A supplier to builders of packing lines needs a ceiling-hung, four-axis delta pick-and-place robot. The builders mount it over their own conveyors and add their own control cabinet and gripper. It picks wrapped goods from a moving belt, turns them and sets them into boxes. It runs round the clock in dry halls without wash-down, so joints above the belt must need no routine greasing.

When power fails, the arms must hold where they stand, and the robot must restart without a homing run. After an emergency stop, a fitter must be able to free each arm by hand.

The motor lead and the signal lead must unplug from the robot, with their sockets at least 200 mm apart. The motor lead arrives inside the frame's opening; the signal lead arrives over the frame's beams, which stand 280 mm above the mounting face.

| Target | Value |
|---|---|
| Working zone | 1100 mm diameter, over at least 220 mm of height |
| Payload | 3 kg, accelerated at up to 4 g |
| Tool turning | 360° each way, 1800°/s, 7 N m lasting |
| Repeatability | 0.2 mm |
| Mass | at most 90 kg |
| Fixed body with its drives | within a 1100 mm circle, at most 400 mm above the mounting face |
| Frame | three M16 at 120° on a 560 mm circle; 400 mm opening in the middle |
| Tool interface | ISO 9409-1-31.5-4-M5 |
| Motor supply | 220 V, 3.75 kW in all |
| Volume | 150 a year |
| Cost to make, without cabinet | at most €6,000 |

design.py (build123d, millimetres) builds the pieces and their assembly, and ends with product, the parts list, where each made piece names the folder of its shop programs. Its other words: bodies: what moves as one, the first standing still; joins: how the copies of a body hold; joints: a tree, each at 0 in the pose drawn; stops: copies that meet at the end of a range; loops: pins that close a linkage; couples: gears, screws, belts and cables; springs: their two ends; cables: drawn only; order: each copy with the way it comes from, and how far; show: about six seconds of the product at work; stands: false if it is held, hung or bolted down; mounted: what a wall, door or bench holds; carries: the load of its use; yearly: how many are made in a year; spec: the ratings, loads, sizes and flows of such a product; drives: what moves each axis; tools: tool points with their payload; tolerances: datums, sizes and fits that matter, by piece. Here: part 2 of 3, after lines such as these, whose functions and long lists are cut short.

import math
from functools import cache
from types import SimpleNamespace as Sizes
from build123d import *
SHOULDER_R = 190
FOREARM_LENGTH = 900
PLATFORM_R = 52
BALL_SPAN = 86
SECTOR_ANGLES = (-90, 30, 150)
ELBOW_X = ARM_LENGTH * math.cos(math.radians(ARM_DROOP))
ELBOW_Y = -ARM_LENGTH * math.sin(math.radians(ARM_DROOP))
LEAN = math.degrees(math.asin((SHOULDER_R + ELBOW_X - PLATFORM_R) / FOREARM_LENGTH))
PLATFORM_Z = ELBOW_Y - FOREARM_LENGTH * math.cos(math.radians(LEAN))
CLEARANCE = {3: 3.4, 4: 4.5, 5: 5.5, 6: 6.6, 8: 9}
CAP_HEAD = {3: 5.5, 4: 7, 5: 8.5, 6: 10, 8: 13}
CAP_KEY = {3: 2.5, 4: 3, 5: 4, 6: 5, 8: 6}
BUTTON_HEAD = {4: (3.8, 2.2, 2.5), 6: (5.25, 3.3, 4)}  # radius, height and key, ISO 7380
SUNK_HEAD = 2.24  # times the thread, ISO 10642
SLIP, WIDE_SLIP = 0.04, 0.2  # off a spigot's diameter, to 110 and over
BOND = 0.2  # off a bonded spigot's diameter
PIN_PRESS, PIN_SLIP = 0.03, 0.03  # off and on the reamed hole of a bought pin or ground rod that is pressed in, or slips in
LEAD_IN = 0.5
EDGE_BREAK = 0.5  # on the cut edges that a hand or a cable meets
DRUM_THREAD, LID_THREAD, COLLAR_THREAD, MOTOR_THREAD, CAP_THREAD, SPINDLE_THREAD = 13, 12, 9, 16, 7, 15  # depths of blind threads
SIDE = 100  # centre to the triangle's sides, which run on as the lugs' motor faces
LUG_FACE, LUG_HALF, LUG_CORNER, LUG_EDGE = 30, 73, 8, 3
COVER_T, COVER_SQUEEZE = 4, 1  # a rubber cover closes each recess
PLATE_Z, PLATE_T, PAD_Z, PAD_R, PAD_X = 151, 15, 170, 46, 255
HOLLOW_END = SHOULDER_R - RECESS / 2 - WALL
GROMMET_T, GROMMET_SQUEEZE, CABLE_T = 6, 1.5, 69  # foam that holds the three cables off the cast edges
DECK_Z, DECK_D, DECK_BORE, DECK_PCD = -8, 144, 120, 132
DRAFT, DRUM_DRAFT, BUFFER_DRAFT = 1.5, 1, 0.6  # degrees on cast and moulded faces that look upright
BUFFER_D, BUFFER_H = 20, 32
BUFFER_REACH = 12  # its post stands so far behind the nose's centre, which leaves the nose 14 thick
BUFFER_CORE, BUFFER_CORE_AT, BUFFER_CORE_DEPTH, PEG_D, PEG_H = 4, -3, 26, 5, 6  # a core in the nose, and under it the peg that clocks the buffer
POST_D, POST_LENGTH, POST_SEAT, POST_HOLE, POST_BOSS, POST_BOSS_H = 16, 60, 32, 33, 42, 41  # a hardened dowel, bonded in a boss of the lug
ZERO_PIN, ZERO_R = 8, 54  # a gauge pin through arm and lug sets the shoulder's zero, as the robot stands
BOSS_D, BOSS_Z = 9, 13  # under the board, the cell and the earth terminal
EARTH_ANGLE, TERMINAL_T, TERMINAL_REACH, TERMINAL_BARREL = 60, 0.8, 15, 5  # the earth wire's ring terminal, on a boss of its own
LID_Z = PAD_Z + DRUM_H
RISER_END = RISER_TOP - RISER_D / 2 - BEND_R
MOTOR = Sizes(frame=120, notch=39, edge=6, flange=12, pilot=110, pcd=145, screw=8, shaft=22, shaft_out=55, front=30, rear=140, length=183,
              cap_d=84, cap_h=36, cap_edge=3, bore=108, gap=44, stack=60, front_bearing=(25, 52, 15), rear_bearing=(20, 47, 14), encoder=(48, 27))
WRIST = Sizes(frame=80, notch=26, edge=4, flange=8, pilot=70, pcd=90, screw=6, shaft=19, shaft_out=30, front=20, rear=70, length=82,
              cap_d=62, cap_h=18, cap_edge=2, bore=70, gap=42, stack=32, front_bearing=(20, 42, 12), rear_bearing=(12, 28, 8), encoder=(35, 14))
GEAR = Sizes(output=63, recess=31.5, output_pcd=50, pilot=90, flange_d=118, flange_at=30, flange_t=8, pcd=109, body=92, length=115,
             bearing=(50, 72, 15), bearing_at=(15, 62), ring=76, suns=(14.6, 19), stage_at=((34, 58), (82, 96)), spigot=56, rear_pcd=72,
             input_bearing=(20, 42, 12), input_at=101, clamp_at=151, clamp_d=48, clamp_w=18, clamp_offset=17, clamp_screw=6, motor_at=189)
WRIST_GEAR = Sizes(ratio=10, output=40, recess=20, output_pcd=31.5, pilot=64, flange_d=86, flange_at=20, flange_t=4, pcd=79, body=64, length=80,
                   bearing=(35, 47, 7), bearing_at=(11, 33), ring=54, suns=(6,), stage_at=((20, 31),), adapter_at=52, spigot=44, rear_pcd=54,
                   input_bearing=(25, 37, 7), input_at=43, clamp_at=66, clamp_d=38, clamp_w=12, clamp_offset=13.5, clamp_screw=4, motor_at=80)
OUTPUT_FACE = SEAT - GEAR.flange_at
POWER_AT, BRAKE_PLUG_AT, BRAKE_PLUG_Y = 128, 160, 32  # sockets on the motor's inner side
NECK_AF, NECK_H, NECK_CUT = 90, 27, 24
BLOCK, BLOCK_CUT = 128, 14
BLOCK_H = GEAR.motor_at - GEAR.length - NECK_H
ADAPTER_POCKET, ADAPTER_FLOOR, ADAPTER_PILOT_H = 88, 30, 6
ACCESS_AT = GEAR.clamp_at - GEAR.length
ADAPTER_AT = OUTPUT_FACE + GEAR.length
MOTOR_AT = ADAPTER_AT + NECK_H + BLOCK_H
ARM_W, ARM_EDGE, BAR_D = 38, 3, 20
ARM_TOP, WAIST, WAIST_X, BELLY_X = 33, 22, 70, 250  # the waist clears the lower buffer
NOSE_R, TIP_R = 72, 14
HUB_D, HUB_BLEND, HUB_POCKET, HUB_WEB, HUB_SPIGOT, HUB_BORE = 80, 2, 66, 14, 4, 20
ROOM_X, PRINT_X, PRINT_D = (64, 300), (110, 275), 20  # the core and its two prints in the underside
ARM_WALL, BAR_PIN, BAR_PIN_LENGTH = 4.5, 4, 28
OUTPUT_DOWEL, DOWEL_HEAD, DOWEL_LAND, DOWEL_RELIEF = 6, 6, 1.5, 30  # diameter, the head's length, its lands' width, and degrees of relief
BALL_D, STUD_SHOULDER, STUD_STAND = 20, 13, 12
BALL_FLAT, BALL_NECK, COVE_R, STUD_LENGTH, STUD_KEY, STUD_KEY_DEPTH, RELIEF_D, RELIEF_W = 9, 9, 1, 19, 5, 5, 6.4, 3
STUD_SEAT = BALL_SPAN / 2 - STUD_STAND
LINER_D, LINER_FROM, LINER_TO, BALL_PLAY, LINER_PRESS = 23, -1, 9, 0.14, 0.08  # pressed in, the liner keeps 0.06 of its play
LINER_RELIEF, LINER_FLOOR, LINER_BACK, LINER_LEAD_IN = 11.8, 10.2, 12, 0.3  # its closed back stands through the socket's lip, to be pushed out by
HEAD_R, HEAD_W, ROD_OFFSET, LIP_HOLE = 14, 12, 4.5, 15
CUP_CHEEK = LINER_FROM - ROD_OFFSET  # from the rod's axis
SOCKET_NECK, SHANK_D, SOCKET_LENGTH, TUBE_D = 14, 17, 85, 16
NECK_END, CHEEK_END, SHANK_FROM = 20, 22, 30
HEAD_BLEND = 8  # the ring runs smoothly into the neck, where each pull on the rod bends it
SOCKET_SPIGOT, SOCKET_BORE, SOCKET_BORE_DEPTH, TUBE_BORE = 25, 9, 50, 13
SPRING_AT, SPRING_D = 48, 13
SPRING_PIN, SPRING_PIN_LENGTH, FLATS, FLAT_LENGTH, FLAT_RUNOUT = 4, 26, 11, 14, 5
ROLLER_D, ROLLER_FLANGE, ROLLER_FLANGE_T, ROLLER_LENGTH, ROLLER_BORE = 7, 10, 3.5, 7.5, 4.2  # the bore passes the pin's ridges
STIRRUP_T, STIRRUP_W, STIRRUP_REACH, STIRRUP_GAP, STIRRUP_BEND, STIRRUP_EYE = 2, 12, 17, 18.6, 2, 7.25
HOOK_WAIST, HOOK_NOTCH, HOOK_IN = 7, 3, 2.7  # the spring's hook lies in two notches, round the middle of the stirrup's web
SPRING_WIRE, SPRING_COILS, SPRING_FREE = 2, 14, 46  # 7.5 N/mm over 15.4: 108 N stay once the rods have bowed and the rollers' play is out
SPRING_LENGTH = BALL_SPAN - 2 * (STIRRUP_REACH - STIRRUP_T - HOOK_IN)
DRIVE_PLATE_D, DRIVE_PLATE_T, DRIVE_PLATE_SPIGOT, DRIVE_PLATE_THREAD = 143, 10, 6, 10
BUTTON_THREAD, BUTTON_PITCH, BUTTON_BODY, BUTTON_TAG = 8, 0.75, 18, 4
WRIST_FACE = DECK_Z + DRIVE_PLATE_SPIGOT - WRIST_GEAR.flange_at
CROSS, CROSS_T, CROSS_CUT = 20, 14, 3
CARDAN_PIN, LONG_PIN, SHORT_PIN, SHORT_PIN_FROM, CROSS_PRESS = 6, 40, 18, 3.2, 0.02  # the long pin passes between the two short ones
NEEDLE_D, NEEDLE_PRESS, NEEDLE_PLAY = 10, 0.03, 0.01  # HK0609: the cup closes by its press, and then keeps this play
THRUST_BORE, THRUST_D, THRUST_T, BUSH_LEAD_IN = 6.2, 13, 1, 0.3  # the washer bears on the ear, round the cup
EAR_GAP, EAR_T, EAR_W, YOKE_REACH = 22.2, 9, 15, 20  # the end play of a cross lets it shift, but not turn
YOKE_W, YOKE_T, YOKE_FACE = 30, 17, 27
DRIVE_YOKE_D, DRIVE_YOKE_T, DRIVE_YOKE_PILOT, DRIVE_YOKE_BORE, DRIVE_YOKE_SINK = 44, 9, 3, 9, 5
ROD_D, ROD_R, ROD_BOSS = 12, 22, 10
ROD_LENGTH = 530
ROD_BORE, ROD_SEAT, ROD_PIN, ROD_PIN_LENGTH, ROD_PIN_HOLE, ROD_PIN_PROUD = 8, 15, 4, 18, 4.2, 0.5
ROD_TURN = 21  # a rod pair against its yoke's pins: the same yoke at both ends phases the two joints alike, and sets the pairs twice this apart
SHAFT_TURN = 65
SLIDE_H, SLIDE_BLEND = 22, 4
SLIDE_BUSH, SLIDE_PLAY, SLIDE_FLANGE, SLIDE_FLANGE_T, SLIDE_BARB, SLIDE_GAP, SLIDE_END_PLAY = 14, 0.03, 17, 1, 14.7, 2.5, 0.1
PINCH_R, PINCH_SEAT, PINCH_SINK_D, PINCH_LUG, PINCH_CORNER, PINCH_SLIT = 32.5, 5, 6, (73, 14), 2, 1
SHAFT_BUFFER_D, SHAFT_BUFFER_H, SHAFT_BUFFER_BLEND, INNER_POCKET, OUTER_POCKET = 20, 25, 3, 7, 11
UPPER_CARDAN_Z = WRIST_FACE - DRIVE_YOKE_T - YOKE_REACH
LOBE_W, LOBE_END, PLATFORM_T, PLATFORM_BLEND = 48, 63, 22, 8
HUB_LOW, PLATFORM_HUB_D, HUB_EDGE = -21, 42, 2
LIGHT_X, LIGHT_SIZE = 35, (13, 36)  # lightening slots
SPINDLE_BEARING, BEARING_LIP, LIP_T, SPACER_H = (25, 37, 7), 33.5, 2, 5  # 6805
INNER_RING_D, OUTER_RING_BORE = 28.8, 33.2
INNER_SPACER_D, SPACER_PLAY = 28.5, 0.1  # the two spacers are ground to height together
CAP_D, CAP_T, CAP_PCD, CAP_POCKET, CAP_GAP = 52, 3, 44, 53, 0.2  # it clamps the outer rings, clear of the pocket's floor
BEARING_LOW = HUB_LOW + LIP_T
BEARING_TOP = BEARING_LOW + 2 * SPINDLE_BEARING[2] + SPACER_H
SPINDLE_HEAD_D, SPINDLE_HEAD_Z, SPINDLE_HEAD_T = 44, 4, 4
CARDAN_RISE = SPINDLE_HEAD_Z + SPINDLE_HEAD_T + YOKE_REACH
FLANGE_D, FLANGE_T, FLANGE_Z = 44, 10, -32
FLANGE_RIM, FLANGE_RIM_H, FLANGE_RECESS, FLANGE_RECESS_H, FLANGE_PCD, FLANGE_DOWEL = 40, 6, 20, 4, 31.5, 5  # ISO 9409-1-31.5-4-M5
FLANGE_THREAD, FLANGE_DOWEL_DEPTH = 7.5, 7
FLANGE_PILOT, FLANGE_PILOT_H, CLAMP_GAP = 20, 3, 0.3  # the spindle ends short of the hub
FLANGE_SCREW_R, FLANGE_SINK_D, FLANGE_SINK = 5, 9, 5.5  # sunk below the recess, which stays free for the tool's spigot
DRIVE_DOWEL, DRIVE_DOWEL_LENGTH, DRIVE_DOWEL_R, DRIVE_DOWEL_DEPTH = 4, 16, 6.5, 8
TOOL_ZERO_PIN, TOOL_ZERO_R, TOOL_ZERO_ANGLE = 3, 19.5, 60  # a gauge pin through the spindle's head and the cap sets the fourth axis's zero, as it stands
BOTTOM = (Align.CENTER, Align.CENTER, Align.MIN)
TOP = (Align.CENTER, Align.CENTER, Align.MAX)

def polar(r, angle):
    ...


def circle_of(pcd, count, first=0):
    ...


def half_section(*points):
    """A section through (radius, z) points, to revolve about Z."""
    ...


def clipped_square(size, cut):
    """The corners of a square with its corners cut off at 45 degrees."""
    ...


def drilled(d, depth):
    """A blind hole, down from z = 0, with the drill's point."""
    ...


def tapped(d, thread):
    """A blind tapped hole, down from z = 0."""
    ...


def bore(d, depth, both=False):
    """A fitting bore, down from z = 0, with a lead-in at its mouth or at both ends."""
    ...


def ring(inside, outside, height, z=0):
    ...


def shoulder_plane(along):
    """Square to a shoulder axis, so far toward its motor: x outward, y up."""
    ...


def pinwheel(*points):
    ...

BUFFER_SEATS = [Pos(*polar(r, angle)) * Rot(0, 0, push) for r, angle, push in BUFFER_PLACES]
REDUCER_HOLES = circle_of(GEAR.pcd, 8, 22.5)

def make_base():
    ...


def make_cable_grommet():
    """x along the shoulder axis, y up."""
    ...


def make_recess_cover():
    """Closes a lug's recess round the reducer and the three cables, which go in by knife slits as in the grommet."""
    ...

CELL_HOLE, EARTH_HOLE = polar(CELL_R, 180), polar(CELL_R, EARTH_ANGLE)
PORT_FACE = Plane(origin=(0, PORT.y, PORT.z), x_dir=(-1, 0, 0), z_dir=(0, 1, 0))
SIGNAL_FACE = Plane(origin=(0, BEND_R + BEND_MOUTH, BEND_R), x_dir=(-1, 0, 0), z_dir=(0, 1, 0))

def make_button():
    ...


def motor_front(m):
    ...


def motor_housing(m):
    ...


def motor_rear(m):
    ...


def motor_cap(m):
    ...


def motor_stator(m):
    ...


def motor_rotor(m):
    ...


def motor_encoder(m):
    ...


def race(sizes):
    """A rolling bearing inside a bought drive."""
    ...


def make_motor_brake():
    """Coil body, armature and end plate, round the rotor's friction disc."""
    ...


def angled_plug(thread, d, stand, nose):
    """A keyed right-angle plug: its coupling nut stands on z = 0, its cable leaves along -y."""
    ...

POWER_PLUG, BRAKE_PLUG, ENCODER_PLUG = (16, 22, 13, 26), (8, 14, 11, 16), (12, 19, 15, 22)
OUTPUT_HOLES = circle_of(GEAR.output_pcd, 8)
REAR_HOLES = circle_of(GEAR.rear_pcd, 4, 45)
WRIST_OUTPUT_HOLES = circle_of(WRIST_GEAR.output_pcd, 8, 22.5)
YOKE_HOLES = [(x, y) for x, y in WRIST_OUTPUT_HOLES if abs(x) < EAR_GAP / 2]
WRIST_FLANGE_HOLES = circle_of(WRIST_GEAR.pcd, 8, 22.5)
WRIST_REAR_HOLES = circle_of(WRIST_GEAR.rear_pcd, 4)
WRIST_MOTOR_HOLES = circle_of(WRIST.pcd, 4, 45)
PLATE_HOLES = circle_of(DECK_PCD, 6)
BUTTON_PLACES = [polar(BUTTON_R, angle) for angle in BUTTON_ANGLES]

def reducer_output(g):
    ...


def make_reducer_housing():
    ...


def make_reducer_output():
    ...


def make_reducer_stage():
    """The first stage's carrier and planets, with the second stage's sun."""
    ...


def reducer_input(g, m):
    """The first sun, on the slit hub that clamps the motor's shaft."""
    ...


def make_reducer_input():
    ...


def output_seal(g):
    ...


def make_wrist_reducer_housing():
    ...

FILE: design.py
WRIST_ADAPTER_FLOOR = WRIST_GEAR.adapter_at + 5


def make_wrist_adapter():
    """The reducer's own adapter; it covers the flange's screws, and goes on after them."""
    g, m = WRIST_GEAR, WRIST
    with BuildPart() as adapter:
        with BuildSketch(Plane.XY.offset(g.adapter_at)):
            Polygon(*clipped_square(m.frame, m.screw / 2 + 1), align=None)
        extrude(amount=g.length - g.adapter_at)
        with Locations((0, 0, g.length)):
            CounterBoreHole(g.spigot / 2, m.pilot / 2, 4)
            with Locations(*WRIST_REAR_HOLES):
                CounterBoreHole(CLEARANCE[4] / 2, CAP_HEAD[4] / 2 + 0.5, g.length - WRIST_ADAPTER_FLOOR)
            with Locations(*WRIST_MOTOR_HOLES):
                Cylinder(m.screw / 2, 15, align=TOP, mode=Mode.SUBTRACT)
        with Locations(Plane.YZ.location * Pos(-g.clamp_offset, g.clamp_at)):
            Cylinder(4, m.frame, align=BOTTOM, mode=Mode.SUBTRACT)
    return adapter.part


def make_wrist_reducer_output():
    with BuildPart() as output:
        add(reducer_output(WRIST_GEAR))
        with Locations(*WRIST_OUTPUT_HOLES):
            Cylinder(5 / 2, 8, align=BOTTOM, mode=Mode.SUBTRACT)
    return output.part


def make_wrist_reducer_input():
    return reducer_input(WRIST_GEAR, WRIST)


# ======== Motor adapter and stops

MOTOR_HOLES = circle_of(MOTOR.pcd, 4, 45)


def make_motor_adapter():
    top = NECK_H + BLOCK_H
    with BuildPart() as adapter:
        with BuildSketch():
            Polygon(*clipped_square(NECK_AF, NECK_CUT), align=None)
        extrude(amount=NECK_H)
        with BuildSketch(Plane.XY.offset(NECK_H)):
            Polygon(*clipped_square(BLOCK, BLOCK_CUT), align=None)
        extrude(amount=BLOCK_H)
        chamfer([edge for face in adapter.faces().filter_by(Plane.XY) for edge in face.outer_wire().edges()], EDGE_BREAK)
        with Locations((0, 0, top)):
            add(bore(MOTOR.pilot, ADAPTER_PILOT_H), mode=Mode.SUBTRACT)  # 130 frame: pilot 110 H7, four M8 on 145
            Cylinder(ADAPTER_POCKET / 2, top - ADAPTER_FLOOR, align=TOP, mode=Mode.SUBTRACT)
            with Locations(*MOTOR_HOLES):
                add(tapped(8, MOTOR_THREAD), mode=Mode.SUBTRACT)
        add(bore(GEAR.spigot, ADAPTER_FLOOR), rotation=(180, 0, 0), mode=Mode.SUBTRACT)
        with Locations(*REAR_HOLES):
            Hole(CLEARANCE[6] / 2)
        for angle in (0, 180):
            with Locations(Rot(0, 0, angle) * Plane.YZ.location * Pos(-GEAR.clamp_offset, ACCESS_AT)):
                Cylinder(8 / 2, BLOCK, align=BOTTOM, mode=Mode.SUBTRACT)
    return adapter.part


def make_buffer():
    """z = 0 is its foot; the origin is the centre of its nose, and its post stands toward +x."""
    with BuildPart() as buffer:
        with BuildSketch():
            with Locations((BUFFER_REACH / 2, 0)):
                SlotCenterToCenter(BUFFER_REACH, BUFFER_D)
        extrude(amount=BUFFER_H, taper=BUFFER_DRAFT)
        fillet(buffer.edges().group_by(Axis.Z)[-1], 1.5)
        with Locations((BUFFER_REACH, 0)):
            Cylinder((POST_D + BOND / 2) / 2, POST_LENGTH - POST_SEAT + 0.5, align=BOTTOM, mode=Mode.SUBTRACT)
        with BuildSketch(Plane.XY.offset(BUFFER_H)):
            with Locations((BUFFER_CORE_AT, 0)):
                Circle(BUFFER_CORE / 2)
        extrude(amount=-BUFFER_CORE_DEPTH, taper=BUFFER_DRAFT, mode=Mode.SUBTRACT)
        with BuildSketch():
            with Locations((BUFFER_CORE_AT, 0)):
                Circle(PEG_D / 2)
        extrude(amount=-PEG_H, taper=DRAFT)
    return buffer.part


# ======== Upper arm

ARM_BOTTOM = ELBOW_Y - TIP_R
NOSE_X = ELBOW_X - math.sqrt((NOSE_R - TIP_R) ** 2 - TIP_R**2)
HUB_FLOOR = OUTPUT_FACE - HUB_WEB
ARM_BORES = ((ELBOW_X, ELBOW_Y, BAR_D), (ZERO_R, 0, ZERO_PIN))


def arm_outline():
    """The beam from the side: a straight back, a round nose, the elbow at its lower corner."""
    tip = math.degrees(math.asin(TIP_R / (NOSE_R - TIP_R)))
    meet = Vector(NOSE_X, ARM_BOTTOM) + Vector(polar(NOSE_R, tip))
    with BuildSketch() as outline:
        with BuildLine():
            FilletPolyline((0, -WAIST), (WAIST_X, -WAIST), (BELLY_X, ARM_BOTTOM), (ELBOW_X, ARM_BOTTOM), radius=300)
            RadiusArc((ELBOW_X, ARM_BOTTOM), meet, -TIP_R)
            RadiusArc(meet, (NOSE_X, ARM_BOTTOM + NOSE_R), -NOSE_R)
            FilletPolyline((NOSE_X, ARM_BOTTOM + NOSE_R), (BELLY_X, ARM_BOTTOM + NOSE_R), (WAIST_X, ARM_TOP), (0, ARM_TOP), radius=300)
            Line((0, ARM_TOP), (0, -WAIST))
        make_face()
    return outline.sketch


@cache
def arm_body():
    """The arm's outside, drafted from its middle plane."""
    with BuildPart() as beam:
        extrude(arm_outline(), ARM_W / 2, taper=DRAFT)
        fillet(beam.edges().group_by(Axis.Z)[-1], ARM_EDGE)
        mirror(about=Plane.XY)
    with BuildPart() as arm:
        with BuildSketch():
            Circle(HUB_D / 2)
        extrude(amount=OUTPUT_FACE, taper=DRAFT, both=True)
        add(beam.part)
        fillet(arm.edges(Select.NEW), HUB_BLEND)
    return arm.part


@cache
def arm_room(prints=0):
    """The cored hollow, with the two holes that carry the core."""
    with BuildPart() as room:
        with BuildSketch():
            offset(arm_outline(), -ARM_WALL - 0.5)
            with Locations((sum(ROOM_X) / 2, 0)):
                Rectangle(ROOM_X[1] - ROOM_X[0], 2 * HUB_D, mode=Mode.INTERSECT)
        extrude(amount=ARM_W / 2 - ARM_WALL, both=True)
        fillet(room.edges().filter_by(Axis.Z, reverse=True) + room.edges().filter_by(Axis.Z).group_by(Axis.X)[0]
               + room.edges().filter_by(Axis.Z).group_by(Axis.X)[-1], ARM_EDGE)
        with Locations(*[Plane.XZ.location * Pos(x, 0) for x in PRINT_X]):
            Cylinder(PRINT_D / 2, prints - ARM_BOTTOM + 1, align=BOTTOM)
    return room.part


def make_upper_arm():
    with BuildPart() as arm:
        add(arm_body())
        chamfer(arm.edges().group_by(Axis.Z)[0] + arm.edges().group_by(Axis.Z)[-1], EDGE_BREAK)
        add(arm_room(), mode=Mode.SUBTRACT)
        with Locations((0, 0, OUTPUT_FACE)):
            Cylinder((GEAR.recess - SLIP) / 2, HUB_SPIGOT, align=BOTTOM)  # the reducer's output: recess 31.5, seven M6 and a dowel on 50
        chamfer(arm.edges().sort_by(Axis.Z)[-1], LEAD_IN)
        with Locations((0, 0, -OUTPUT_FACE)):
            add(bore(HUB_POCKET, OUTPUT_FACE + HUB_FLOOR), rotation=(180, 0, 0), mode=Mode.SUBTRACT)
        with Locations((0, 0, OUTPUT_FACE + HUB_SPIGOT)):
            add(bore(HUB_BORE, HUB_WEB + HUB_SPIGOT, both=True), mode=Mode.SUBTRACT)
        with Locations(*OUTPUT_HOLES[1:]):
            Hole(CLEARANCE[6] / 2)
        with Locations((*OUTPUT_HOLES[0], OUTPUT_FACE)):
            add(bore(OUTPUT_DOWEL - PIN_PRESS, HUB_WEB), mode=Mode.SUBTRACT)
        for x, y, d in ARM_BORES:
            with Locations((x, y, ARM_W / 2)):
                add(bore(d, ARM_W, both=True), mode=Mode.SUBTRACT)
        with Locations(Plane.XZ.offset(-ARM_BOTTOM).location * Pos(ELBOW_X, 0)):
            add(drilled(BAR_PIN - PIN_PRESS, BAR_PIN_LENGTH + 2), mode=Mode.SUBTRACT)
    return arm.part


def make_arm_dowel():
    """A diamond pin: its round shank stands on z = 0, and its head bears along Y."""
    r, head, top, slope = OUTPUT_DOWEL / 2, (OUTPUT_DOWEL - SLIP) / 2, HUB_WEB + DOWEL_HEAD, math.tan(math.radians(DOWEL_RELIEF))
    waist = DOWEL_LAND / 2 + slope * math.sqrt(head**2 - DOWEL_LAND**2 / 4)
    with BuildPart() as pin:
        revolve(half_section((0, 0), (r - LEAD_IN, 0), (r, LEAD_IN), (r, HUB_WEB), (head, HUB_WEB), (head, top - LEAD_IN), (head - LEAD_IN, top), (0, top)), Axis.Z)
        with BuildSketch(Plane.XY.offset(HUB_WEB)):
            Circle(OUTPUT_DOWEL)
            Polygon((waist, 0), (0, waist / slope), (-waist, 0), (0, -waist / slope), align=None, mode=Mode.SUBTRACT)
        extrude(amount=DOWEL_HEAD, mode=Mode.SUBTRACT)
    return pin.part


def make_elbow_bar():
    with BuildPart() as bar:
        Cylinder((BAR_D - SLIP) / 2, 2 * STUD_SEAT)
        chamfer(bar.edges().filter_by(GeomType.CIRCLE), 2)
        for turn in (0, 180):
            with Locations(Rot(turn, 0, 0) * Pos(0, 0, STUD_SEAT)):
                add(tapped(8, STUD_LENGTH + 1), mode=Mode.SUBTRACT)
        Cylinder(BAR_PIN / 2, BAR_D, rotation=(90, 0, 0), mode=Mode.SUBTRACT)
    return bar.part


# ======== Ball joints and forearms: the origin is the ball's centre

COVE = (BALL_NECK / 2 + COVE_R, -math.sqrt((BALL_D / 2 + COVE_R) ** 2 - (BALL_NECK / 2 + COVE_R) ** 2))  # the centre of the neck's radius
BALL_ROOT = tuple(v * BALL_D / (BALL_D + 2 * COVE_R) for v in COVE)
BALL_POLE = math.sqrt(BALL_D**2 / 4 - BALL_FLAT**2)
HEAD_COVE = (SOCKET_NECK / 2 + HEAD_BLEND, math.sqrt((HEAD_R + HEAD_BLEND) ** 2 - (SOCKET_NECK / 2 + HEAD_BLEND) ** 2))  # the centre of the socket's blend
HEAD_ROOT = tuple(v * HEAD_R / (HEAD_R + HEAD_BLEND) for v in HEAD_COVE)
SEAT_R = (BALL_D + BALL_PLAY) / 2
SEAT_END = (LINER_RELIEF / 2, math.sqrt(SEAT_R**2 - LINER_RELIEF**2 / 4))


def make_ball_stud():
    tip, thread_end = -STUD_STAND - STUD_LENGTH, -STUD_STAND - RELIEF_W
    with BuildPart() as stud:
        with BuildSketch(Plane.XZ):
            with BuildLine():
                Polyline((BALL_POLE, BALL_FLAT), (0, BALL_FLAT), (0, tip), (3, tip), (4, tip + 1), (4, thread_end))
                RadiusArc((4, thread_end), (RELIEF_D / 2, -STUD_STAND - RELIEF_W + COVE_R), COVE_R)
                Line((RELIEF_D / 2, -STUD_STAND - RELIEF_W + COVE_R), (RELIEF_D / 2, -STUD_STAND - COVE_R))
                RadiusArc((RELIEF_D / 2, -STUD_STAND - COVE_R), (RELIEF_D / 2 + COVE_R, -STUD_STAND), COVE_R)
                Polyline((RELIEF_D / 2 + COVE_R, -STUD_STAND), (STUD_SHOULDER / 2, -STUD_STAND), (STUD_SHOULDER / 2, COVE[1] - COVE_R), (COVE[0], COVE[1] - COVE_R))
                ThreePointArc((COVE[0], COVE[1] - COVE_R), (BALL_NECK / 2, COVE[1]), BALL_ROOT)
                ThreePointArc(BALL_ROOT, (BALL_D / 2, 0), (BALL_POLE, BALL_FLAT))
            make_face()
        revolve(axis=Axis.Z)
        with BuildSketch(Plane.XY.offset(BALL_FLAT)):
            RegularPolygon(STUD_KEY / 2 + 0.03, 6, major_radius=False)
        extrude(amount=-STUD_KEY_DEPTH, mode=Mode.SUBTRACT)
        with Locations((0, 0, BALL_FLAT)):
            add(drilled(STUD_KEY + 0.1, STUD_KEY_DEPTH + 2), mode=Mode.SUBTRACT)
    return stud.part


def make_stud_collar():
    with BuildPart() as collar:
        add(ring(8.1, BAR_D, STUD_SEAT - LOBE_W / 2))
        chamfer(collar.faces().sort_by(Axis.Z)[-1].outer_wire().edges(), 2)
    return collar.part


def make_liner():
    with BuildPart() as liner:
        with Locations((0, 0, LINER_FROM)):
            Cylinder((LINER_D + LINER_PRESS) / 2, LINER_TO - LINER_FROM, align=BOTTOM)
        chamfer(liner.edges().sort_by(Axis.Z)[-1], LEAD_IN)
        with Locations((0, 0, LINER_TO)):
            Cylinder((LIP_HOLE - BOND) / 2, LINER_BACK - LINER_TO, align=BOTTOM)
        chamfer(liner.edges().sort_by(Axis.Z)[-1], LEAD_IN)
        with BuildSketch(Plane.XZ):
            with BuildLine():
                Polyline(SEAT_END, (LINER_RELIEF / 2, LINER_FLOOR), (0, LINER_FLOOR), (0, LINER_FROM), (SEAT_R + LINER_LEAD_IN, LINER_FROM),
                         (SEAT_R, LINER_FROM + LINER_LEAD_IN), (SEAT_R, 0))
                RadiusArc((SEAT_R, 0), SEAT_END, -SEAT_R)
            make_face()
        revolve(axis=Axis.Z, mode=Mode.SUBTRACT)
    return liner.part


def make_socket():
    """The rod's axis is Z; the cup opens toward -y."""
    end, spigot = SOCKET_LENGTH + SOCKET_SPIGOT, (TUBE_BORE - BOND) / 2
    with BuildPart() as socket:
        with BuildSketch(Plane.XZ):
            with BuildLine():
                RadiusArc(HEAD_ROOT, (SOCKET_NECK / 2, HEAD_COVE[1]), HEAD_BLEND)
                Polyline((SOCKET_NECK / 2, HEAD_COVE[1]), (SOCKET_NECK / 2, NECK_END), (SHANK_D / 2, SHANK_FROM), (SHANK_D / 2, SOCKET_LENGTH),
                         (spigot, SOCKET_LENGTH), (spigot, end - LEAD_IN), (spigot - LEAD_IN, end), (0, end), (0, -HEAD_R))
                ThreePointArc((0, -HEAD_R), (HEAD_R, 0), HEAD_ROOT)
            make_face()
        revolve(axis=Axis.Z)
        with Locations((0, 0, end)):
            add(drilled(SOCKET_BORE, SOCKET_BORE_DEPTH), mode=Mode.SUBTRACT)
        with Locations((0, CUP_CHEEK + HEAD_W, CHEEK_END)):
            Box(3 * HEAD_R, HEAD_R, 2 * SHANK_FROM, align=(Align.CENTER, Align.MIN, Align.MAX), mode=Mode.SUBTRACT)
        with Locations((0, CUP_CHEEK, CHEEK_END)):
            Box(3 * HEAD_R, HEAD_R, 2 * SHANK_FROM, align=(Align.CENTER, Align.MAX, Align.MAX), mode=Mode.SUBTRACT)
        with Locations(Plane.XZ.offset(-CUP_CHEEK)):
            add(bore(LINER_D, LINER_TO - LINER_FROM), mode=Mode.SUBTRACT)
            Hole(LIP_HOLE / 2)
        with BuildSketch(Plane.XZ):
            with Locations(*[(side * (FLATS / 2 + FLAT_RUNOUT), SPRING_AT) for side in (-1, 1)]):
                SlotCenterToCenter(FLAT_LENGTH, 2 * FLAT_RUNOUT, rotation=90)
        extrude(amount=SHANK_D, both=True, mode=Mode.SUBTRACT)
        with Locations((0, -ROD_OFFSET, SPRING_AT)):
            Cylinder(SPRING_PIN / 2, SHANK_D, rotation=(0, 90, 0), mode=Mode.SUBTRACT)
    return socket.part


def make_forearm_tube():
    return ring(TUBE_BORE, TUBE_D, FOREARM_LENGTH - 2 * SOCKET_LENGTH)


def make_roller():
    with BuildPart() as roller:
        revolve(half_section((ROLLER_BORE / 2, 0), (ROLLER_FLANGE / 2, 0), (ROLLER_FLANGE / 2, ROLLER_FLANGE_T), (ROLLER_D / 2, ROLLER_FLANGE_T),
                             (ROLLER_D / 2, ROLLER_LENGTH - 0.3), (ROLLER_D / 2 - 0.3, ROLLER_LENGTH), (ROLLER_BORE / 2, ROLLER_LENGTH)), Axis.Z)
    return roller.part


def make_stirrup():
    """A U of strip: its web lies on z = 0, its eyes on a line along X."""
    outside = STIRRUP_GAP + 2 * STIRRUP_T
    with BuildPart() as stirrup:
        with BuildSketch(Plane.XZ):
            with Locations((0, STIRRUP_REACH)):
                RectangleRounded(outside, 2 * STIRRUP_REACH, STIRRUP_BEND + STIRRUP_T)
                RectangleRounded(STIRRUP_GAP, 2 * (STIRRUP_REACH - STIRRUP_T), STIRRUP_BEND, mode=Mode.SUBTRACT)
        extrude(amount=STIRRUP_W / 2, both=True)
        with BuildSketch(Plane.YZ):
            SlotCenterToCenter(2 * STIRRUP_REACH, STIRRUP_W, rotation=90)
            with Locations((0, STIRRUP_REACH)):
                Circle(STIRRUP_EYE / 2, mode=Mode.SUBTRACT)
        extrude(amount=outside, both=True, mode=Mode.INTERSECT)
        with BuildSketch():
            with GridLocations(1, HOOK_WAIST + STIRRUP_W, 1, 2):
                SlotOverall(STIRRUP_W, HOOK_NOTCH, rotation=90)
        extrude(amount=STIRRUP_T, mode=Mode.SUBTRACT)
    return stirrup.part


def make_spring():
    return ring(SPRING_D - 2 * SPRING_WIRE, SPRING_D, SPRING_LENGTH)


# ======== Fourth axis: yokes have their origin at the cardan centre and their pins along X


def make_drive_plate():
    """z = 0 is the face that sits on the base."""
    with BuildPart() as plate:
        Cylinder(DRIVE_PLATE_D / 2, DRIVE_PLATE_T, align=TOP)
        Cylinder((DECK_BORE - WIDE_SLIP) / 2, DRIVE_PLATE_SPIGOT, align=BOTTOM)
        chamfer(plate.edges().sort_by(Axis.Z)[-1], LEAD_IN)
        with Locations((0, 0, DRIVE_PLATE_SPIGOT)):
            add(bore(WRIST_GEAR.pilot, DRIVE_PLATE_T + DRIVE_PLATE_SPIGOT, both=True), mode=Mode.SUBTRACT)
        with Locations(*PLATE_HOLES):
            Hole(CLEARANCE[5] / 2)
        with Locations(*[(x, y, DRIVE_PLATE_SPIGOT) for x, y in WRIST_FLANGE_HOLES]):
            add(tapped(4, DRIVE_PLATE_THREAD), mode=Mode.SUBTRACT)
        with Locations(*BUTTON_PLACES):
            Hole(BUTTON_THREAD / 2)
    return plate.part


@cache
def yoke_ears():
    """Two round-ended ears, reamed for their needle bearings, that stand down from z = YOKE_REACH."""
    with BuildPart() as ears:
        for start in (EAR_GAP / 2, -EAR_GAP / 2 - EAR_T):
            with BuildSketch(Plane.YZ.offset(start)):
                Circle(EAR_W / 2)
                Rectangle(EAR_W, YOKE_REACH, align=(Align.CENTER, Align.MIN))
                Circle((NEEDLE_D - NEEDLE_PRESS) / 2, mode=Mode.SUBTRACT)
            extrude(amount=EAR_T)
    return ears.part


def make_drive_yoke():
    top = YOKE_REACH + DRIVE_YOKE_T
    with BuildPart() as yoke:
        with Locations((0, 0, top)):
            Cylinder(DRIVE_YOKE_D / 2, DRIVE_YOKE_T, align=TOP)
            Cylinder((WRIST_GEAR.recess - SLIP) / 2, DRIVE_YOKE_PILOT, align=BOTTOM)
        chamfer(yoke.edges().sort_by(Axis.Z)[-1], LEAD_IN)
        with Locations(*[Pos(x, y, YOKE_REACH) * Rot(180, 0, 0) for x, y in YOKE_HOLES]):
            CounterBoreHole(CLEARANCE[5] / 2, DRIVE_YOKE_BORE / 2, DRIVE_YOKE_SINK, DRIVE_YOKE_T)
        add(yoke_ears())
    return yoke.part


ROD_PLACES = circle_of(2 * ROD_R, 2, ROD_TURN)
ROD_PIN_AT = ROD_SEAT / 2


def rod_pin_holes(angle, z):
    """The mouths of the two radial holes that pin a pair of rods."""
    return [Rot(0, 0, angle + side) * Pos(ROD_R + ROD_BOSS, 0, z) * Rot(0, 90, 0) for side in (0, 180)]


def yoke_outline():
    with BuildSketch() as outline:
        RectangleRounded(2 * (ROD_R + ROD_BOSS), YOKE_W, ROD_BOSS, rotation=ROD_TURN)
    return outline.sketch


def make_rod_yoke():
    """The fork runs on through its body, where the other yoke's ears swing."""
    with BuildPart() as yoke:
        extrude(yoke_outline().moved(Pos(0, 0, YOKE_FACE - YOKE_T)), YOKE_T)
        Box(EAR_GAP, 2 * YOKE_W, YOKE_REACH, align=BOTTOM, mode=Mode.SUBTRACT)
        add(yoke_ears())
        with Locations(*[(x, y, YOKE_FACE) for x, y in ROD_PLACES]):
            add(bore(ROD_D + PIN_SLIP, ROD_SEAT), mode=Mode.SUBTRACT)
        with Locations(*rod_pin_holes(ROD_TURN, YOKE_FACE - ROD_PIN_AT)):
            add(drilled(ROD_PIN - PIN_PRESS, ROD_PIN_LENGTH), mode=Mode.SUBTRACT)
    return yoke.part


def make_cardan_cross():
    with BuildPart() as cross:
        with BuildSketch():
            Polygon(*clipped_square(CROSS, CROSS_CUT), align=None)
        extrude(amount=CROSS_T / 2, both=True)
        chamfer(cross.edges().filter_by(Axis.Z, reverse=True), BUSH_LEAD_IN)
        with Locations(Plane.XZ.offset(CROSS / 2), Plane.YZ.offset(CROSS / 2)):
            add(bore(CARDAN_PIN - CROSS_PRESS, CROSS, both=True), mode=Mode.SUBTRACT)
    return cross.part


def make_needle_bearing():
    """As sold; z = 0 is the inner face of the ear."""
    with BuildPart() as bearing:
        add(ring(CARDAN_PIN + NEEDLE_PLAY + NEEDLE_PRESS, NEEDLE_D, EAR_T))
        chamfer(bearing.edges().filter_by(GeomType.CIRCLE), BUSH_LEAD_IN)
    return bearing.part


def make_thrust_washer():
    return ring(THRUST_BORE, THRUST_D, THRUST_T)


def make_shaft_rod():
    with BuildPart() as rod:
        add(ring(ROD_BORE, ROD_D, ROD_LENGTH))
        with Locations(*[(0, 0, z) for z in (ROD_SEAT - ROD_PIN_AT, ROD_LENGTH - ROD_SEAT + ROD_PIN_AT)]):
            Cylinder(ROD_PIN_HOLE / 2, 2 * ROD_D, rotation=(0, 90, 0), mode=Mode.SUBTRACT)
    return rod.part


SLIDE_BUSHES, SLIDE_SEATS = circle_of(2 * ROD_R, 2), circle_of(2 * ROD_R, 2, 2 * ROD_TURN)
PINCH_PLACES = [Pos(x, PINCH_SEAT, SLIDE_H / 2) * Rot(-90, 0, 0) for x in (PINCH_R, -PINCH_R)]
BUFFER_POCKET = SHAFT_BUFFER_D + 2 * SHAFT_BUFFER_BLEND


def slide_outline():
    """Round its two bushes, along X, and its own two rods, with a lug beyond each bush."""
    with BuildSketch() as outline:
        RectangleRounded(*[2 * (v + ROD_BOSS) for v in polar(ROD_R, ROD_TURN)], ROD_BOSS, rotation=ROD_TURN)
        RectangleRounded(*PINCH_LUG, PINCH_CORNER)
        for by in (SLIDE_BLEND, -SLIDE_BLEND):
            offset(amount=by)
    return outline.sketch


def buffer_pocket(depth):
    with BuildPart() as pocket:
        Cylinder(BUFFER_POCKET / 2, depth, align=TOP)
        fillet(pocket.edges().sort_by(Axis.Z)[0], SHAFT_BUFFER_BLEND)
    return pocket.part


def make_slide_collar():
    """z = 0 is the face toward its own yoke."""
    with BuildPart() as collar:
        extrude(slide_outline(), SLIDE_H)
        add(buffer_pocket(INNER_POCKET), rotation=(180, 0, 0), mode=Mode.SUBTRACT)
        with Locations((0, 0, SLIDE_H)):
            add(buffer_pocket(OUTER_POCKET), mode=Mode.SUBTRACT)
            with Locations(*SLIDE_BUSHES):
                add(bore(SLIDE_BUSH, SLIDE_H), mode=Mode.SUBTRACT)
        with Locations(*SLIDE_SEATS):
            add(bore(ROD_D + PIN_SLIP, ROD_SEAT), rotation=(180, 0, 0), mode=Mode.SUBTRACT)
        with Locations(*rod_pin_holes(2 * ROD_TURN, ROD_PIN_AT)):
            add(drilled(ROD_PIN - PIN_PRESS, ROD_PIN_LENGTH), mode=Mode.SUBTRACT)
        with Locations(*PINCH_PLACES):
            Cylinder(PINCH_SINK_D / 2, SLIDE_H, align=BOTTOM, mode=Mode.SUBTRACT)
            Cylinder(CLEARANCE[3] / 2, PINCH_SEAT, align=TOP, mode=Mode.SUBTRACT)
            Cylinder(3 / 2, SLIDE_H, align=TOP, mode=Mode.SUBTRACT)
        with PolarLocations(ROD_R, 2):
            Box(ROD_R, PINCH_SLIT, SLIDE_H, align=(Align.MIN, Align.CENTER, Align.MIN), mode=Mode.SUBTRACT)
    return collar.part

def make_slide_bush():
    """Slit, so that its barb snaps through the collar; z = 0 is the flange's seat."""
    inside, outside, end = (ROD_D + SLIDE_PLAY) / 2, SLIDE_BUSH / 2, -SLIDE_H - SLIDE_END_PLAY
    with BuildPart() as bush:
        revolve(half_section((inside + BUSH_LEAD_IN, SLIDE_FLANGE_T), (SLIDE_FLANGE / 2, SLIDE_FLANGE_T), (SLIDE_FLANGE / 2, 0), (outside, 0), (outside, end),
                             (SLIDE_BARB / 2, end), (outside - BUSH_LEAD_IN, end - 2 * SLIDE_FLANGE_T), (inside, end - 2 * SLIDE_FLANGE_T),
                             (inside, SLIDE_FLANGE_T - BUSH_LEAD_IN)), Axis.Z)
        Box(SLIDE_FLANGE, SLIDE_GAP, 3 * SLIDE_H, align=(Align.MIN, Align.CENTER, Align.CENTER), mode=Mode.SUBTRACT)
    return bush.part


def make_shaft_buffer():
    with BuildPart() as buffer:
        Cylinder(SHAFT_BUFFER_D / 2, SHAFT_BUFFER_H, align=BOTTOM)
        fillet(buffer.edges().filter_by(GeomType.CIRCLE), LEAD_IN)
    return buffer.part


# ======== Platform

CAP_HOLES = circle_of(CAP_PCD, 3)
CAP_FLOOR = BEARING_TOP - CAP_GAP
LOBE_CORNERS = pinwheel((LOBE_END, -LOBE_W / 2), (LOBE_END, LOBE_W / 2), polar(LOBE_W / math.sqrt(3), 60))
SPINDLE_TURN = SHAFT_TURN + ROD_TURN + 90
CAP_ZERO_AT, SPINDLE_ZERO_AT = polar(TOOL_ZERO_R, TOOL_ZERO_ANGLE + SPINDLE_TURN - SECTOR_ANGLES[0]), polar(TOOL_ZERO_R, TOOL_ZERO_ANGLE)
LOBE_THREAD = STUD_LENGTH - STUD_SEAT + LOBE_W / 2 + 2


def make_platform():
    with BuildPart() as platform:
        with BuildSketch() as plan:
            Polygon(*LOBE_CORNERS, align=None)
            by_radius = plan.vertices().sort_by_distance((0, 0, 0))
            fillet(by_radius[:3], PLATFORM_BLEND)
            with PolarLocations(LIGHT_X, 3, rotate=True):
                SlotOverall(LIGHT_SIZE[1], LIGHT_SIZE[0], rotation=90, mode=Mode.SUBTRACT)
        extrude(amount=PLATFORM_T / 2, both=True)
        Cylinder(PLATFORM_HUB_D / 2, -HUB_LOW, align=TOP)
        chamfer(platform.edges().sort_by(Axis.Z)[0], HUB_EDGE)
        with Locations((0, 0, CAP_FLOOR)):
            Cylinder(CAP_POCKET / 2, PLATFORM_T, align=BOTTOM, mode=Mode.SUBTRACT)
            add(bore(SPINDLE_BEARING[1], CAP_FLOOR - BEARING_LOW), mode=Mode.SUBTRACT)
            with Locations(*CAP_HOLES):
                add(tapped(3, CAP_THREAD), mode=Mode.SUBTRACT)
        Hole(BEARING_LIP / 2)
        with PolarLocations(PLATFORM_R, 3):
            for turn in (90, -90):
                with Locations(Rot(turn, 0, 0) * Pos(0, 0, LOBE_W / 2)):
                    add(tapped(8, LOBE_THREAD), mode=Mode.SUBTRACT)
    return platform.part


def make_bearing_cap():
    with BuildPart() as cap:
        add(ring(BEARING_LIP, CAP_D, CAP_T))
        with Locations(*[(x, y, CAP_T) for x, y in CAP_HOLES]):
            CounterSinkHole(CLEARANCE[3] / 2, SUNK_HEAD * 3 / 2, counter_sink_angle=90)
        with Locations(CAP_ZERO_AT):
            Hole(TOOL_ZERO_PIN / 2)
    return cap.part


def make_inner_spacer():
    return ring(SPINDLE_BEARING[0] + SPACER_PLAY, INNER_SPACER_D, SPACER_H)


def make_outer_spacer():
    return ring(BEARING_LIP, SPINDLE_BEARING[1] - SPACER_PLAY, SPACER_H)


SPINDLE_END = BEARING_LOW + CLAMP_GAP
SPINDLE_FLOOR = SPINDLE_END + FLANGE_PILOT_H
FLANGE_SCREWS = circle_of(2 * FLANGE_SCREW_R, 2, 90)


def make_spindle():
    """With the lower cardan yoke on its head; z as on the platform."""
    journal, shoulder, top = SPINDLE_BEARING[0] / 2, INNER_SPACER_D / 2, SPINDLE_HEAD_Z + SPINDLE_HEAD_T
    with BuildPart() as spindle:
        revolve(half_section((0, SPINDLE_END), (journal - LEAD_IN, SPINDLE_END), (journal, SPINDLE_END + LEAD_IN), (journal, BEARING_TOP), (shoulder, BEARING_TOP),
                             (shoulder, SPINDLE_HEAD_Z), (SPINDLE_HEAD_D / 2, SPINDLE_HEAD_Z), (SPINDLE_HEAD_D / 2, top), (0, top)), Axis.Z)
        with Locations(SPINDLE_ZERO_AT):
            Hole(TOOL_ZERO_PIN / 2)
        with Locations(Pos(0, 0, CARDAN_RISE) * Rot(180, 0, 0)):
            add(yoke_ears())
        with Locations((0, 0, SPINDLE_END)):
            add(bore(FLANGE_PILOT, FLANGE_PILOT_H), rotation=(180, 0, 0), mode=Mode.SUBTRACT)
        with Locations(*[(x, y, SPINDLE_FLOOR) for x, y in FLANGE_SCREWS]):
            add(tapped(5, SPINDLE_THREAD), rotation=(180, 0, 0), mode=Mode.SUBTRACT)
        with Locations((DRIVE_DOWEL_R, 0, SPINDLE_FLOOR)):
            add(drilled(DRIVE_DOWEL - PIN_PRESS, DRIVE_DOWEL_DEPTH + 1), rotation=(180, 0, 0), mode=Mode.SUBTRACT)
    return spindle.part


FLANGE_HOLES = circle_of(FLANGE_PCD, 4)
FLANGE_DOWEL_AT = polar(FLANGE_PCD / 2, 45)
FLANGE_HUB_H = BEARING_LOW - FLANGE_Z


def make_tool_flange():
    """z = 0 is the tool face."""
    with BuildPart() as flange:
        revolve(half_section((0, 0), (FLANGE_RIM / 2, 0), (FLANGE_RIM / 2, FLANGE_RIM_H), (FLANGE_D / 2, FLANGE_RIM_H), (FLANGE_D / 2, FLANGE_T), (0, FLANGE_T)), Axis.Z)
        chamfer(flange.edges().filter_by(GeomType.CIRCLE).sort_by(Axis.Z)[::3], LEAD_IN)
        Cylinder(INNER_SPACER_D / 2, FLANGE_HUB_H, align=BOTTOM)
        Cylinder((FLANGE_PILOT - SLIP) / 2, FLANGE_HUB_H + FLANGE_PILOT_H, align=BOTTOM)
        chamfer(flange.edges().sort_by(Axis.Z)[-1], LEAD_IN)
        add(bore(FLANGE_RECESS, FLANGE_RECESS_H), rotation=(180, 0, 0), mode=Mode.SUBTRACT)
        with Locations(*[Pos(x, y, FLANGE_RECESS_H) * Rot(180, 0, 0) for x, y in FLANGE_SCREWS]):
            CounterBoreHole(CLEARANCE[5] / 2, FLANGE_SINK_D / 2, FLANGE_SINK)
        with Locations((DRIVE_DOWEL_R, 0)):
            Hole(DRIVE_DOWEL / 2)
        with Locations(*FLANGE_HOLES):
            add(tapped(5, FLANGE_THREAD), rotation=(180, 0, 0), mode=Mode.SUBTRACT)
        with Locations(FLANGE_DOWEL_AT):
            add(drilled(FLANGE_DOWEL, FLANGE_DOWEL_DEPTH), rotation=(180, 0, 0), mode=Mode.SUBTRACT)
    return flange.part


# ======== Standard parts


def shank(d, length):
    edge = min(0.12 * d, 0.6)
    return [(0, -length), (d / 2 - edge, -length), (d / 2, edge - length)]


def with_key_hole(section, top, key, depth):
    with BuildPart() as screw:
        revolve(section, Axis.Z)
        with BuildSketch(Plane.XY.offset(top)):
            RegularPolygon(key / 2, 6, major_radius=False)
        extrude(amount=-depth, mode=Mode.SUBTRACT)
    return screw.part


def cap_screw(d, length):
    r = CAP_HEAD[d] / 2
    return with_key_hole(half_section(*shank(d, length), (d / 2, 0), (r, 0), (r, 0.9 * d), (0.9 * r, d), (0, d)), d, CAP_KEY[d], 0.55 * d)


def button_screw(d, length):
    r, high, key = BUTTON_HEAD[d]
    return with_key_hole(half_section(*shank(d, length), (d / 2, 0), (r, 0), (r, 0.15 * high), (0.9 * r, 0.4 * high), (0.7 * r, 0.75 * high), (0.48 * r, high), (0, high)),
                         high, key, 0.6 * high)


def sunk_screw(d, length):
    return with_key_hole(half_section(*shank(d, length), (d / 2, -0.62 * d), (SUNK_HEAD * d / 2, 0), (0, 0)), 0, 2 * d / 3, 0.44 * d)


def set_screw(d, length):
    return with_key_hole(half_section(*shank(d, length), (d / 2, 0), (0, 0)), 0, d / 2, 0.39 * d)


def tapping_screw(d, length):
    r, high = 0.95 * d, 0.83 * d
    with BuildPart() as screw:
        revolve(half_section((0, -length), (0.1 * d, -length), (d / 2, 0.8 * d - length), (d / 2, 0), (r, 0), (r, 0.58 * high), (0.65 * r, high), (0, high)), Axis.Z)
        with Locations(*[Pos(0, 0, high) * Rot(0, 0, angle) for angle in (0, 90)]):
            Box(d, 0.2 * d, 0.5 * high, align=TOP, mode=Mode.SUBTRACT)
    return screw.part


def dowel(d, length):
    with BuildPart() as pin:
        Cylinder(d / 2, length, align=BOTTOM)
        chamfer(pin.edges().filter_by(GeomType.CIRCLE), d / 10)
    return pin.part


def make_bearing_inner():
    return ring(SPINDLE_BEARING[0], INNER_RING_D, SPINDLE_BEARING[2])


def make_bearing_outer():
    with BuildPart() as outer:
        add(ring(OUTER_RING_BORE, SPINDLE_BEARING[1], SPINDLE_BEARING[2]))
        add(ring(INNER_RING_D + 0.2, OUTER_RING_BORE, SPINDLE_BEARING[2] - 0.6, 0.3))
    return outer.part


# ======== Places

HOME = Pos(0, 0, -PLATFORM_Z - FLANGE_Z)  # the shoulder plane
FLIP = Rot(180, 0, 0)
SECTORS = [HOME * Rot(0, 0, angle) for angle in SECTOR_ANGLES]
CORNER_ANGLES = [angle - 30 for angle in SECTOR_ANGLES]
CORNERS = [HOME * Rot(0, 0, angle) for angle in CORNER_ANGLES]
SHOULDERS = [sector * shoulder_plane(0).location for sector in SECTORS]
REDUCERS = [shoulder * Pos(0, 0, OUTPUT_FACE) for shoulder in SHOULDERS]
ADAPTERS = [shoulder * Pos(0, 0, ADAPTER_AT) for shoulder in SHOULDERS]
MOTORS = [shoulder * Pos(0, 0, MOTOR_AT) for shoulder in SHOULDERS]
ELBOWS = [shoulder * Pos(ELBOW_X, ELBOW_Y) for shoulder in SHOULDERS]
INWARD = Rot(0, -90, 0) * Rot(0, 0, -90)  # a plug on a motor's inner side, its cable toward the flange
POWER_SEAT = Pos(-MOTOR.frame / 2 - 2, 0, POWER_AT) * INWARD
BRAKE_SEAT = Pos(-MOTOR.frame / 2, BRAKE_PLUG_Y, BRAKE_PLUG_AT) * INWARD
ENCODER_SEAT = Pos(-MOTOR.cap_d / 2 - 10, 0, MOTOR.length + MOTOR.cap_h / 2) * INWARD

PLATFORM = HOME * Pos(0, 0, PLATFORM_Z)
PAIRS = [sector * Pos(PLATFORM_R, 0, PLATFORM_Z) * Rot(0, LEAN, 0) for sector in SECTORS]
ENDS = (Pos(0, 0, 0), Pos(0, 0, FOREARM_LENGTH) * Rot(0, 180, 0))
SIDES = (Pos(0, BALL_SPAN / 2), Rot(0, 0, 180) * Pos(0, BALL_SPAN / 2))
BALLS = [pair * end * side for pair in PAIRS for side in SIDES for end in ENDS]  # rod by rod, platform end first; y outward, z along the rod
OUTWARD = Rot(-90, 0, 0)
SPRING_PINS = [ball * Pos(0, 0, SPRING_AT) for ball in BALLS]
SPRINGS = [pair * end * Pos(0, -SPRING_LENGTH / 2, SPRING_AT) * OUTWARD * Rot(0, 0, 90) for pair in PAIRS for end in ENDS]

WRIST_REDUCER = HOME * Pos(0, 0, WRIST_FACE)
WRIST_MOTOR = WRIST_REDUCER * Pos(0, 0, WRIST_GEAR.length)
DRIVE_PLATE = HOME * Pos(0, 0, DECK_Z)
UPPER_CARDAN = HOME * Pos(0, 0, UPPER_CARDAN_Z) * Rot(0, 0, SHAFT_TURN + ROD_TURN)
LOWER_CARDAN = PLATFORM * Pos(0, 0, CARDAN_RISE) * Rot(0, 0, SHAFT_TURN + ROD_TURN)
QUARTER = Rot(0, 0, 90)
ROD_YOKES = (UPPER_CARDAN * FLIP, LOWER_CARDAN)
DRIVE_YOKE = UPPER_CARDAN * QUARTER
WRIST_OUTPUT = DRIVE_YOKE * Pos(0, 0, YOKE_REACH + DRIVE_YOKE_T)
SPINDLE = PLATFORM * Rot(0, 0, SPINDLE_TURN)
ROD_PAIRS = [yoke * Pos(0, 0, YOKE_FACE - ROD_SEAT) * Rot(0, 0, ROD_TURN) for yoke in ROD_YOKES]
SLIDES = [pair * Pos(0, 0, ROD_LENGTH - ROD_SEAT) * Rot(0, 0, -2 * ROD_TURN) for pair in ROD_PAIRS]
ROD_PINS = [pair * mouth for pair in ROD_PAIRS for z in (ROD_SEAT - ROD_PIN_AT, ROD_LENGTH - ROD_SEAT + ROD_PIN_AT) for mouth in rod_pin_holes(0, z)]
PINCHES = [slide * place for slide in SLIDES for place in PINCH_PLACES]
SHAFT_BUFFERS = (SLIDES[0] * Pos(0, 0, INNER_POCKET) * FLIP, SLIDES[0] * Pos(0, 0, SLIDE_H - OUTER_POCKET))
EARS = [yoke * Rot(0, way, 0) for yoke in (DRIVE_YOKE, *ROD_YOKES, LOWER_CARDAN * QUARTER) for way in (90, -90)]
SHORT_PINS, LONG_PINS = EARS[:2] + EARS[6:], (EARS[2], EARS[4])
CARDAN_SPAN, SLIDE_AT = UPPER_CARDAN_Z - PLATFORM_Z - CARDAN_RISE, YOKE_FACE + ROD_LENGTH - 2 * ROD_SEAT
SLIDE_IN = CARDAN_SPAN - SLIDE_AT - SLIDE_H - (SHAFT_BUFFER_H - OUTER_POCKET) - YOKE_FACE
SLIDE_OUT = 2 * SLIDE_AT - CARDAN_SPAN - (SHAFT_BUFFER_H - 2 * INNER_POCKET)
CARDANS = (UPPER_CARDAN, LOWER_CARDAN)
BUTTONS = [DRIVE_PLATE * Pos(x, y, -DRIVE_PLATE_T) * FLIP for x, y in BUTTON_PLACES]
STOPS = [shoulder * Pos(0, 0, LUG_FACE) * seat * FLIP for shoulder in SHOULDERS for seat in BUFFER_SEATS]

DRUM = HOME * Pos(0, 0, PAD_Z)
LID = HOME * Pos(0, 0, LID_Z)
RISER_HEAD = HOME * Pos(0, 0, RISER_END)
ROBOT_SOCKET = RISER_HEAD * SIGNAL_FACE.location
POWER_SOCKET = DRUM * PORT_FACE.location
CELL_CLIP = DRUM * Pos(*CELL_HOLE, BOSS_Z)
EARTH = DRUM * Pos(*EARTH_HOLE, BOSS_Z) * Rot(0, 0, EARTH_ANGLE + 180)


def at(place, x=0, y=0, z=0):
    return [round(v, 4) for v in (place * Pos(x, y, z)).position]


def way(place, x=0, y=0, z=0):
    return [round(v, 6) for v in (place * Pos(x, y, z)).position - place.position]


if __name__ == "__main__":
    cap_m6x16, cap_m6x20, cap_m5x10, cap_m5x20, cap_m3x12 = cap_screw(6, 16), cap_screw(6, 20), cap_screw(5, 10), cap_screw(5, 20), cap_screw(3, 12)
    cap_m6x40, cap_m8x25, cap_m6x25, cap_m4x12, cap_m3x8 = cap_screw(6, 40), cap_screw(8, 25), cap_screw(6, 25), cap_screw(4, 12), cap_screw(3, 8)
    cap_m5x25, button_m6x12, sunk_m3x8, plug_m8 = cap_screw(5, 25), button_screw(6, 12), sunk_screw(3, 8), set_screw(8, 8)
    reducer_housing, reducer_out, reducer_stage, reducer_in = make_reducer_housing(), make_reducer_output(), make_reducer_stage(), make_reducer_input()
    output_bearing, input_bearing, seal, adapter = race(GEAR.bearing), race(GEAR.input_bearing), output_seal(GEAR), make_motor_adapter()
    front, housing, rear, cap = motor_front(MOTOR), motor_housing(MOTOR), motor_rear(MOTOR), motor_cap(MOTOR)
    stator, rotor, brake, encoder = motor_stator(MOTOR), motor_rotor(MOTOR), make_motor_brake(), motor_encoder(MOTOR)
    front_bearing, rear_bearing, wrist_bearing = race(MOTOR.front_bearing), race(MOTOR.rear_bearing), race(WRIST_GEAR.bearing)
    power_plug, brake_plug, encoder_plug = angled_plug(*POWER_PLUG), angled_plug(*BRAKE_PLUG), angled_plug(*ENCODER_PLUG)
    arm, bar, buffer, stud, stud_collar = make_upper_arm(), make_elbow_bar(), make_buffer(), make_ball_stud(), make_stud_collar()
    socket, liner, tube, roller, stirrup, spring = make_socket(), make_liner(), make_forearm_tube(), make_roller(), make_stirrup(), make_spring()
    rod_yoke, cross, rod, post, grommet = make_rod_yoke(), make_cardan_cross(), make_shaft_rod(), dowel(POST_D, POST_LENGTH), make_cable_grommet()
    slide, slide_bush, inner_ring, outer_ring, button = make_slide_collar(), make_slide_bush(), make_bearing_inner(), make_bearing_outer(), make_button()
    output_dowel, bar_pin, spring_pin = make_arm_dowel(), dowel(BAR_PIN, BAR_PIN_LENGTH), dowel(SPRING_PIN, SPRING_PIN_LENGTH)
    long_pin, short_pin, needle_bearing, thrust_washer = dowel(CARDAN_PIN, LONG_PIN), dowel(CARDAN_PIN, SHORT_PIN), make_needle_bearing(), make_thrust_washer()
    rod_pin, shaft_buffer, cover, socket_screw = dowel(ROD_PIN, ROD_PIN_LENGTH), make_shaft_buffer(), make_recess_cover(), tapping_screw(2.9, 9.5)

    assembly = Compound(children=[
        SECTORS[0] * make_base(),  # Base-1
        *[p * Pos(HOLLOW_END - SHOULDER_R + GROMMET_T, 0) * Rot(0, -90, 0) * grommet for p in SHOULDERS],  # Cable grommet
        *[p * reducer_housing for p in REDUCERS],  # Reducer housing
        *[p * reducer_out for p in REDUCERS],  # Reducer output
        *[p * reducer_stage for p in REDUCERS],  # Reducer first stage
        *[p * reducer_in for p in REDUCERS],  # Reducer input
        *[p * Pos(0, 0, z) * output_bearing for p in REDUCERS for z in GEAR.bearing_at],  # Reducer output bearing
        *[p * Pos(0, 0, GEAR.input_at) * input_bearing for p in REDUCERS],  # Reducer input bearing
        *[p * seal for p in REDUCERS],  # Reducer lip seal
        *[p * Pos(GEAR.clamp_screw, -GEAR.clamp_offset, GEAR.clamp_at) * Rot(0, 90, 0) * cap_m6x20 for p in REDUCERS],  # Clamp screw
        *[p * Pos(x, y, GEAR.flange_at + GEAR.flange_t) * cap_m5x25 for p in REDUCERS for x, y in REDUCER_HOLES],  # Reducer screw
        *[p * Pos(0, 0, SIDE - COVER_T - 1) * cover for p in SHOULDERS],  # Recess cover
        *[p * adapter for p in ADAPTERS],  # Motor adapter
        *[p * Pos(x, y, ADAPTER_FLOOR) * cap_m6x40 for p in ADAPTERS for x, y in REAR_HOLES],  # Adapter screw
        *[p * Rot(0, 0, a) * Pos(BLOCK / 2, -GEAR.clamp_offset, ACCESS_AT) * Rot(0, 90, 0) * plug_m8 for p in ADAPTERS for a in (0, 180)],  # Access plug, thread lock
        *[p * front for p in MOTORS],  # Motor front shield
        *[p * housing for p in MOTORS],  # Motor housing
        *[p * rear for p in MOTORS],  # Motor rear shield
        *[p * cap for p in MOTORS],  # Motor cap
        *[p * stator for p in MOTORS],  # Motor stator
        *[p * rotor for p in MOTORS],  # Motor rotor
        *[p * brake for p in MOTORS],  # Motor brake
        *[p * encoder for p in MOTORS],  # Motor encoder
        *[p * Pos(0, 0, 2) * front_bearing for p in MOTORS],  # Motor front bearing
        *[p * Pos(0, 0, MOTOR.rear) * rear_bearing for p in MOTORS],  # Motor rear bearing
        *[p * Pos(x, y, MOTOR.flange) * cap_m8x25 for p in MOTORS for x, y in MOTOR_HOLES],  # Motor screw
        *[p * POWER_SEAT * power_plug for p in MOTORS],  # Power plug
        *[p * BRAKE_SEAT * brake_plug for p in MOTORS],  # Brake plug
        *[p * ENCODER_SEAT * encoder_plug for p in MOTORS],  # Encoder plug
        *[p * Pos(BUFFER_REACH, 0, -POST_SEAT) * post for p in STOPS],  # Stop post
        *[p * buffer for p in STOPS],  # Buffer
        *[p * arm for p in SHOULDERS],  # Upper arm
        *[p * Pos(x, y, HUB_FLOOR) * FLIP * cap_m6x25 for p in SHOULDERS for x, y in OUTPUT_HOLES[1:]],  # Arm screw, thread lock
        *[p * Pos(*OUTPUT_HOLES[0], HUB_FLOOR) * output_dowel for p in SHOULDERS],  # Arm dowel
        *[p * bar for p in ELBOWS],  # Elbow bar
        *[p * Pos(0, -TIP_R) * OUTWARD * bar_pin for p in ELBOWS],  # Bar pin
        *[p * OUTWARD * stud for p in BALLS],  # Ball stud
        *[p * OUTWARD * Pos(0, 0, (LOBE_W - BALL_SPAN) / 2) * stud_collar for p in BALLS[::2]],  # Stud collar
        *[p * Pos(0, ROD_OFFSET) * socket for p in BALLS],  # Socket
        *[p * OUTWARD * liner for p in BALLS],  # Liner
        *[p * Pos(0, ROD_OFFSET, SOCKET_LENGTH) * tube for p in BALLS[::2]],  # Forearm tube
        *[p * Rot(0, 90, 0) * Pos(0, 0, -SPRING_PIN_LENGTH / 2) * spring_pin for p in SPRING_PINS],  # Spring pin
        *[p * Rot(0, a, 0) * Pos(0, 0, FLATS / 2 + 0.1) * roller for p in SPRING_PINS for a in (90, -90)],  # Roller
        *[p * OUTWARD * Pos(0, 0, -STIRRUP_REACH) * stirrup for p in SPRING_PINS],  # Stirrup
        *[p * spring for p in SPRINGS],  # Spring
        DRIVE_PLATE * make_drive_plate(),  # Drive plate-1
        *[DRIVE_PLATE * Pos(x, y, -DRIVE_PLATE_T) * FLIP * cap_m5x25 for x, y in PLATE_HOLES],  # Drive plate screw
        WRIST_REDUCER * make_wrist_reducer_housing(),  # Fourth reducer housing-1
        WRIST_OUTPUT * make_wrist_reducer_output(),  # Fourth reducer output-1
        WRIST_REDUCER * make_wrist_reducer_input(),  # Fourth reducer input-1
        *[WRIST_REDUCER * Pos(0, 0, z) * wrist_bearing for z in WRIST_GEAR.bearing_at],  # Fourth reducer output bearing
        WRIST_REDUCER * Pos(0, 0, WRIST_GEAR.input_at) * race(WRIST_GEAR.input_bearing),  # Fourth reducer input bearing-1
        WRIST_REDUCER * output_seal(WRIST_GEAR),  # Fourth reducer lip seal-1
        WRIST_REDUCER * Pos(WRIST_GEAR.clamp_screw, -WRIST_GEAR.clamp_offset, WRIST_GEAR.clamp_at) * Rot(0, 90, 0) * cap_m4x12,  # Fourth clamp screw-1
        *[WRIST_REDUCER * Pos(x, y, WRIST_GEAR.flange_at + WRIST_GEAR.flange_t) * cap_m4x12 for x, y in WRIST_FLANGE_HOLES],  # Fourth reducer screw, thread lock
        WRIST_REDUCER * make_wrist_adapter(),  # Fourth motor adapter-1
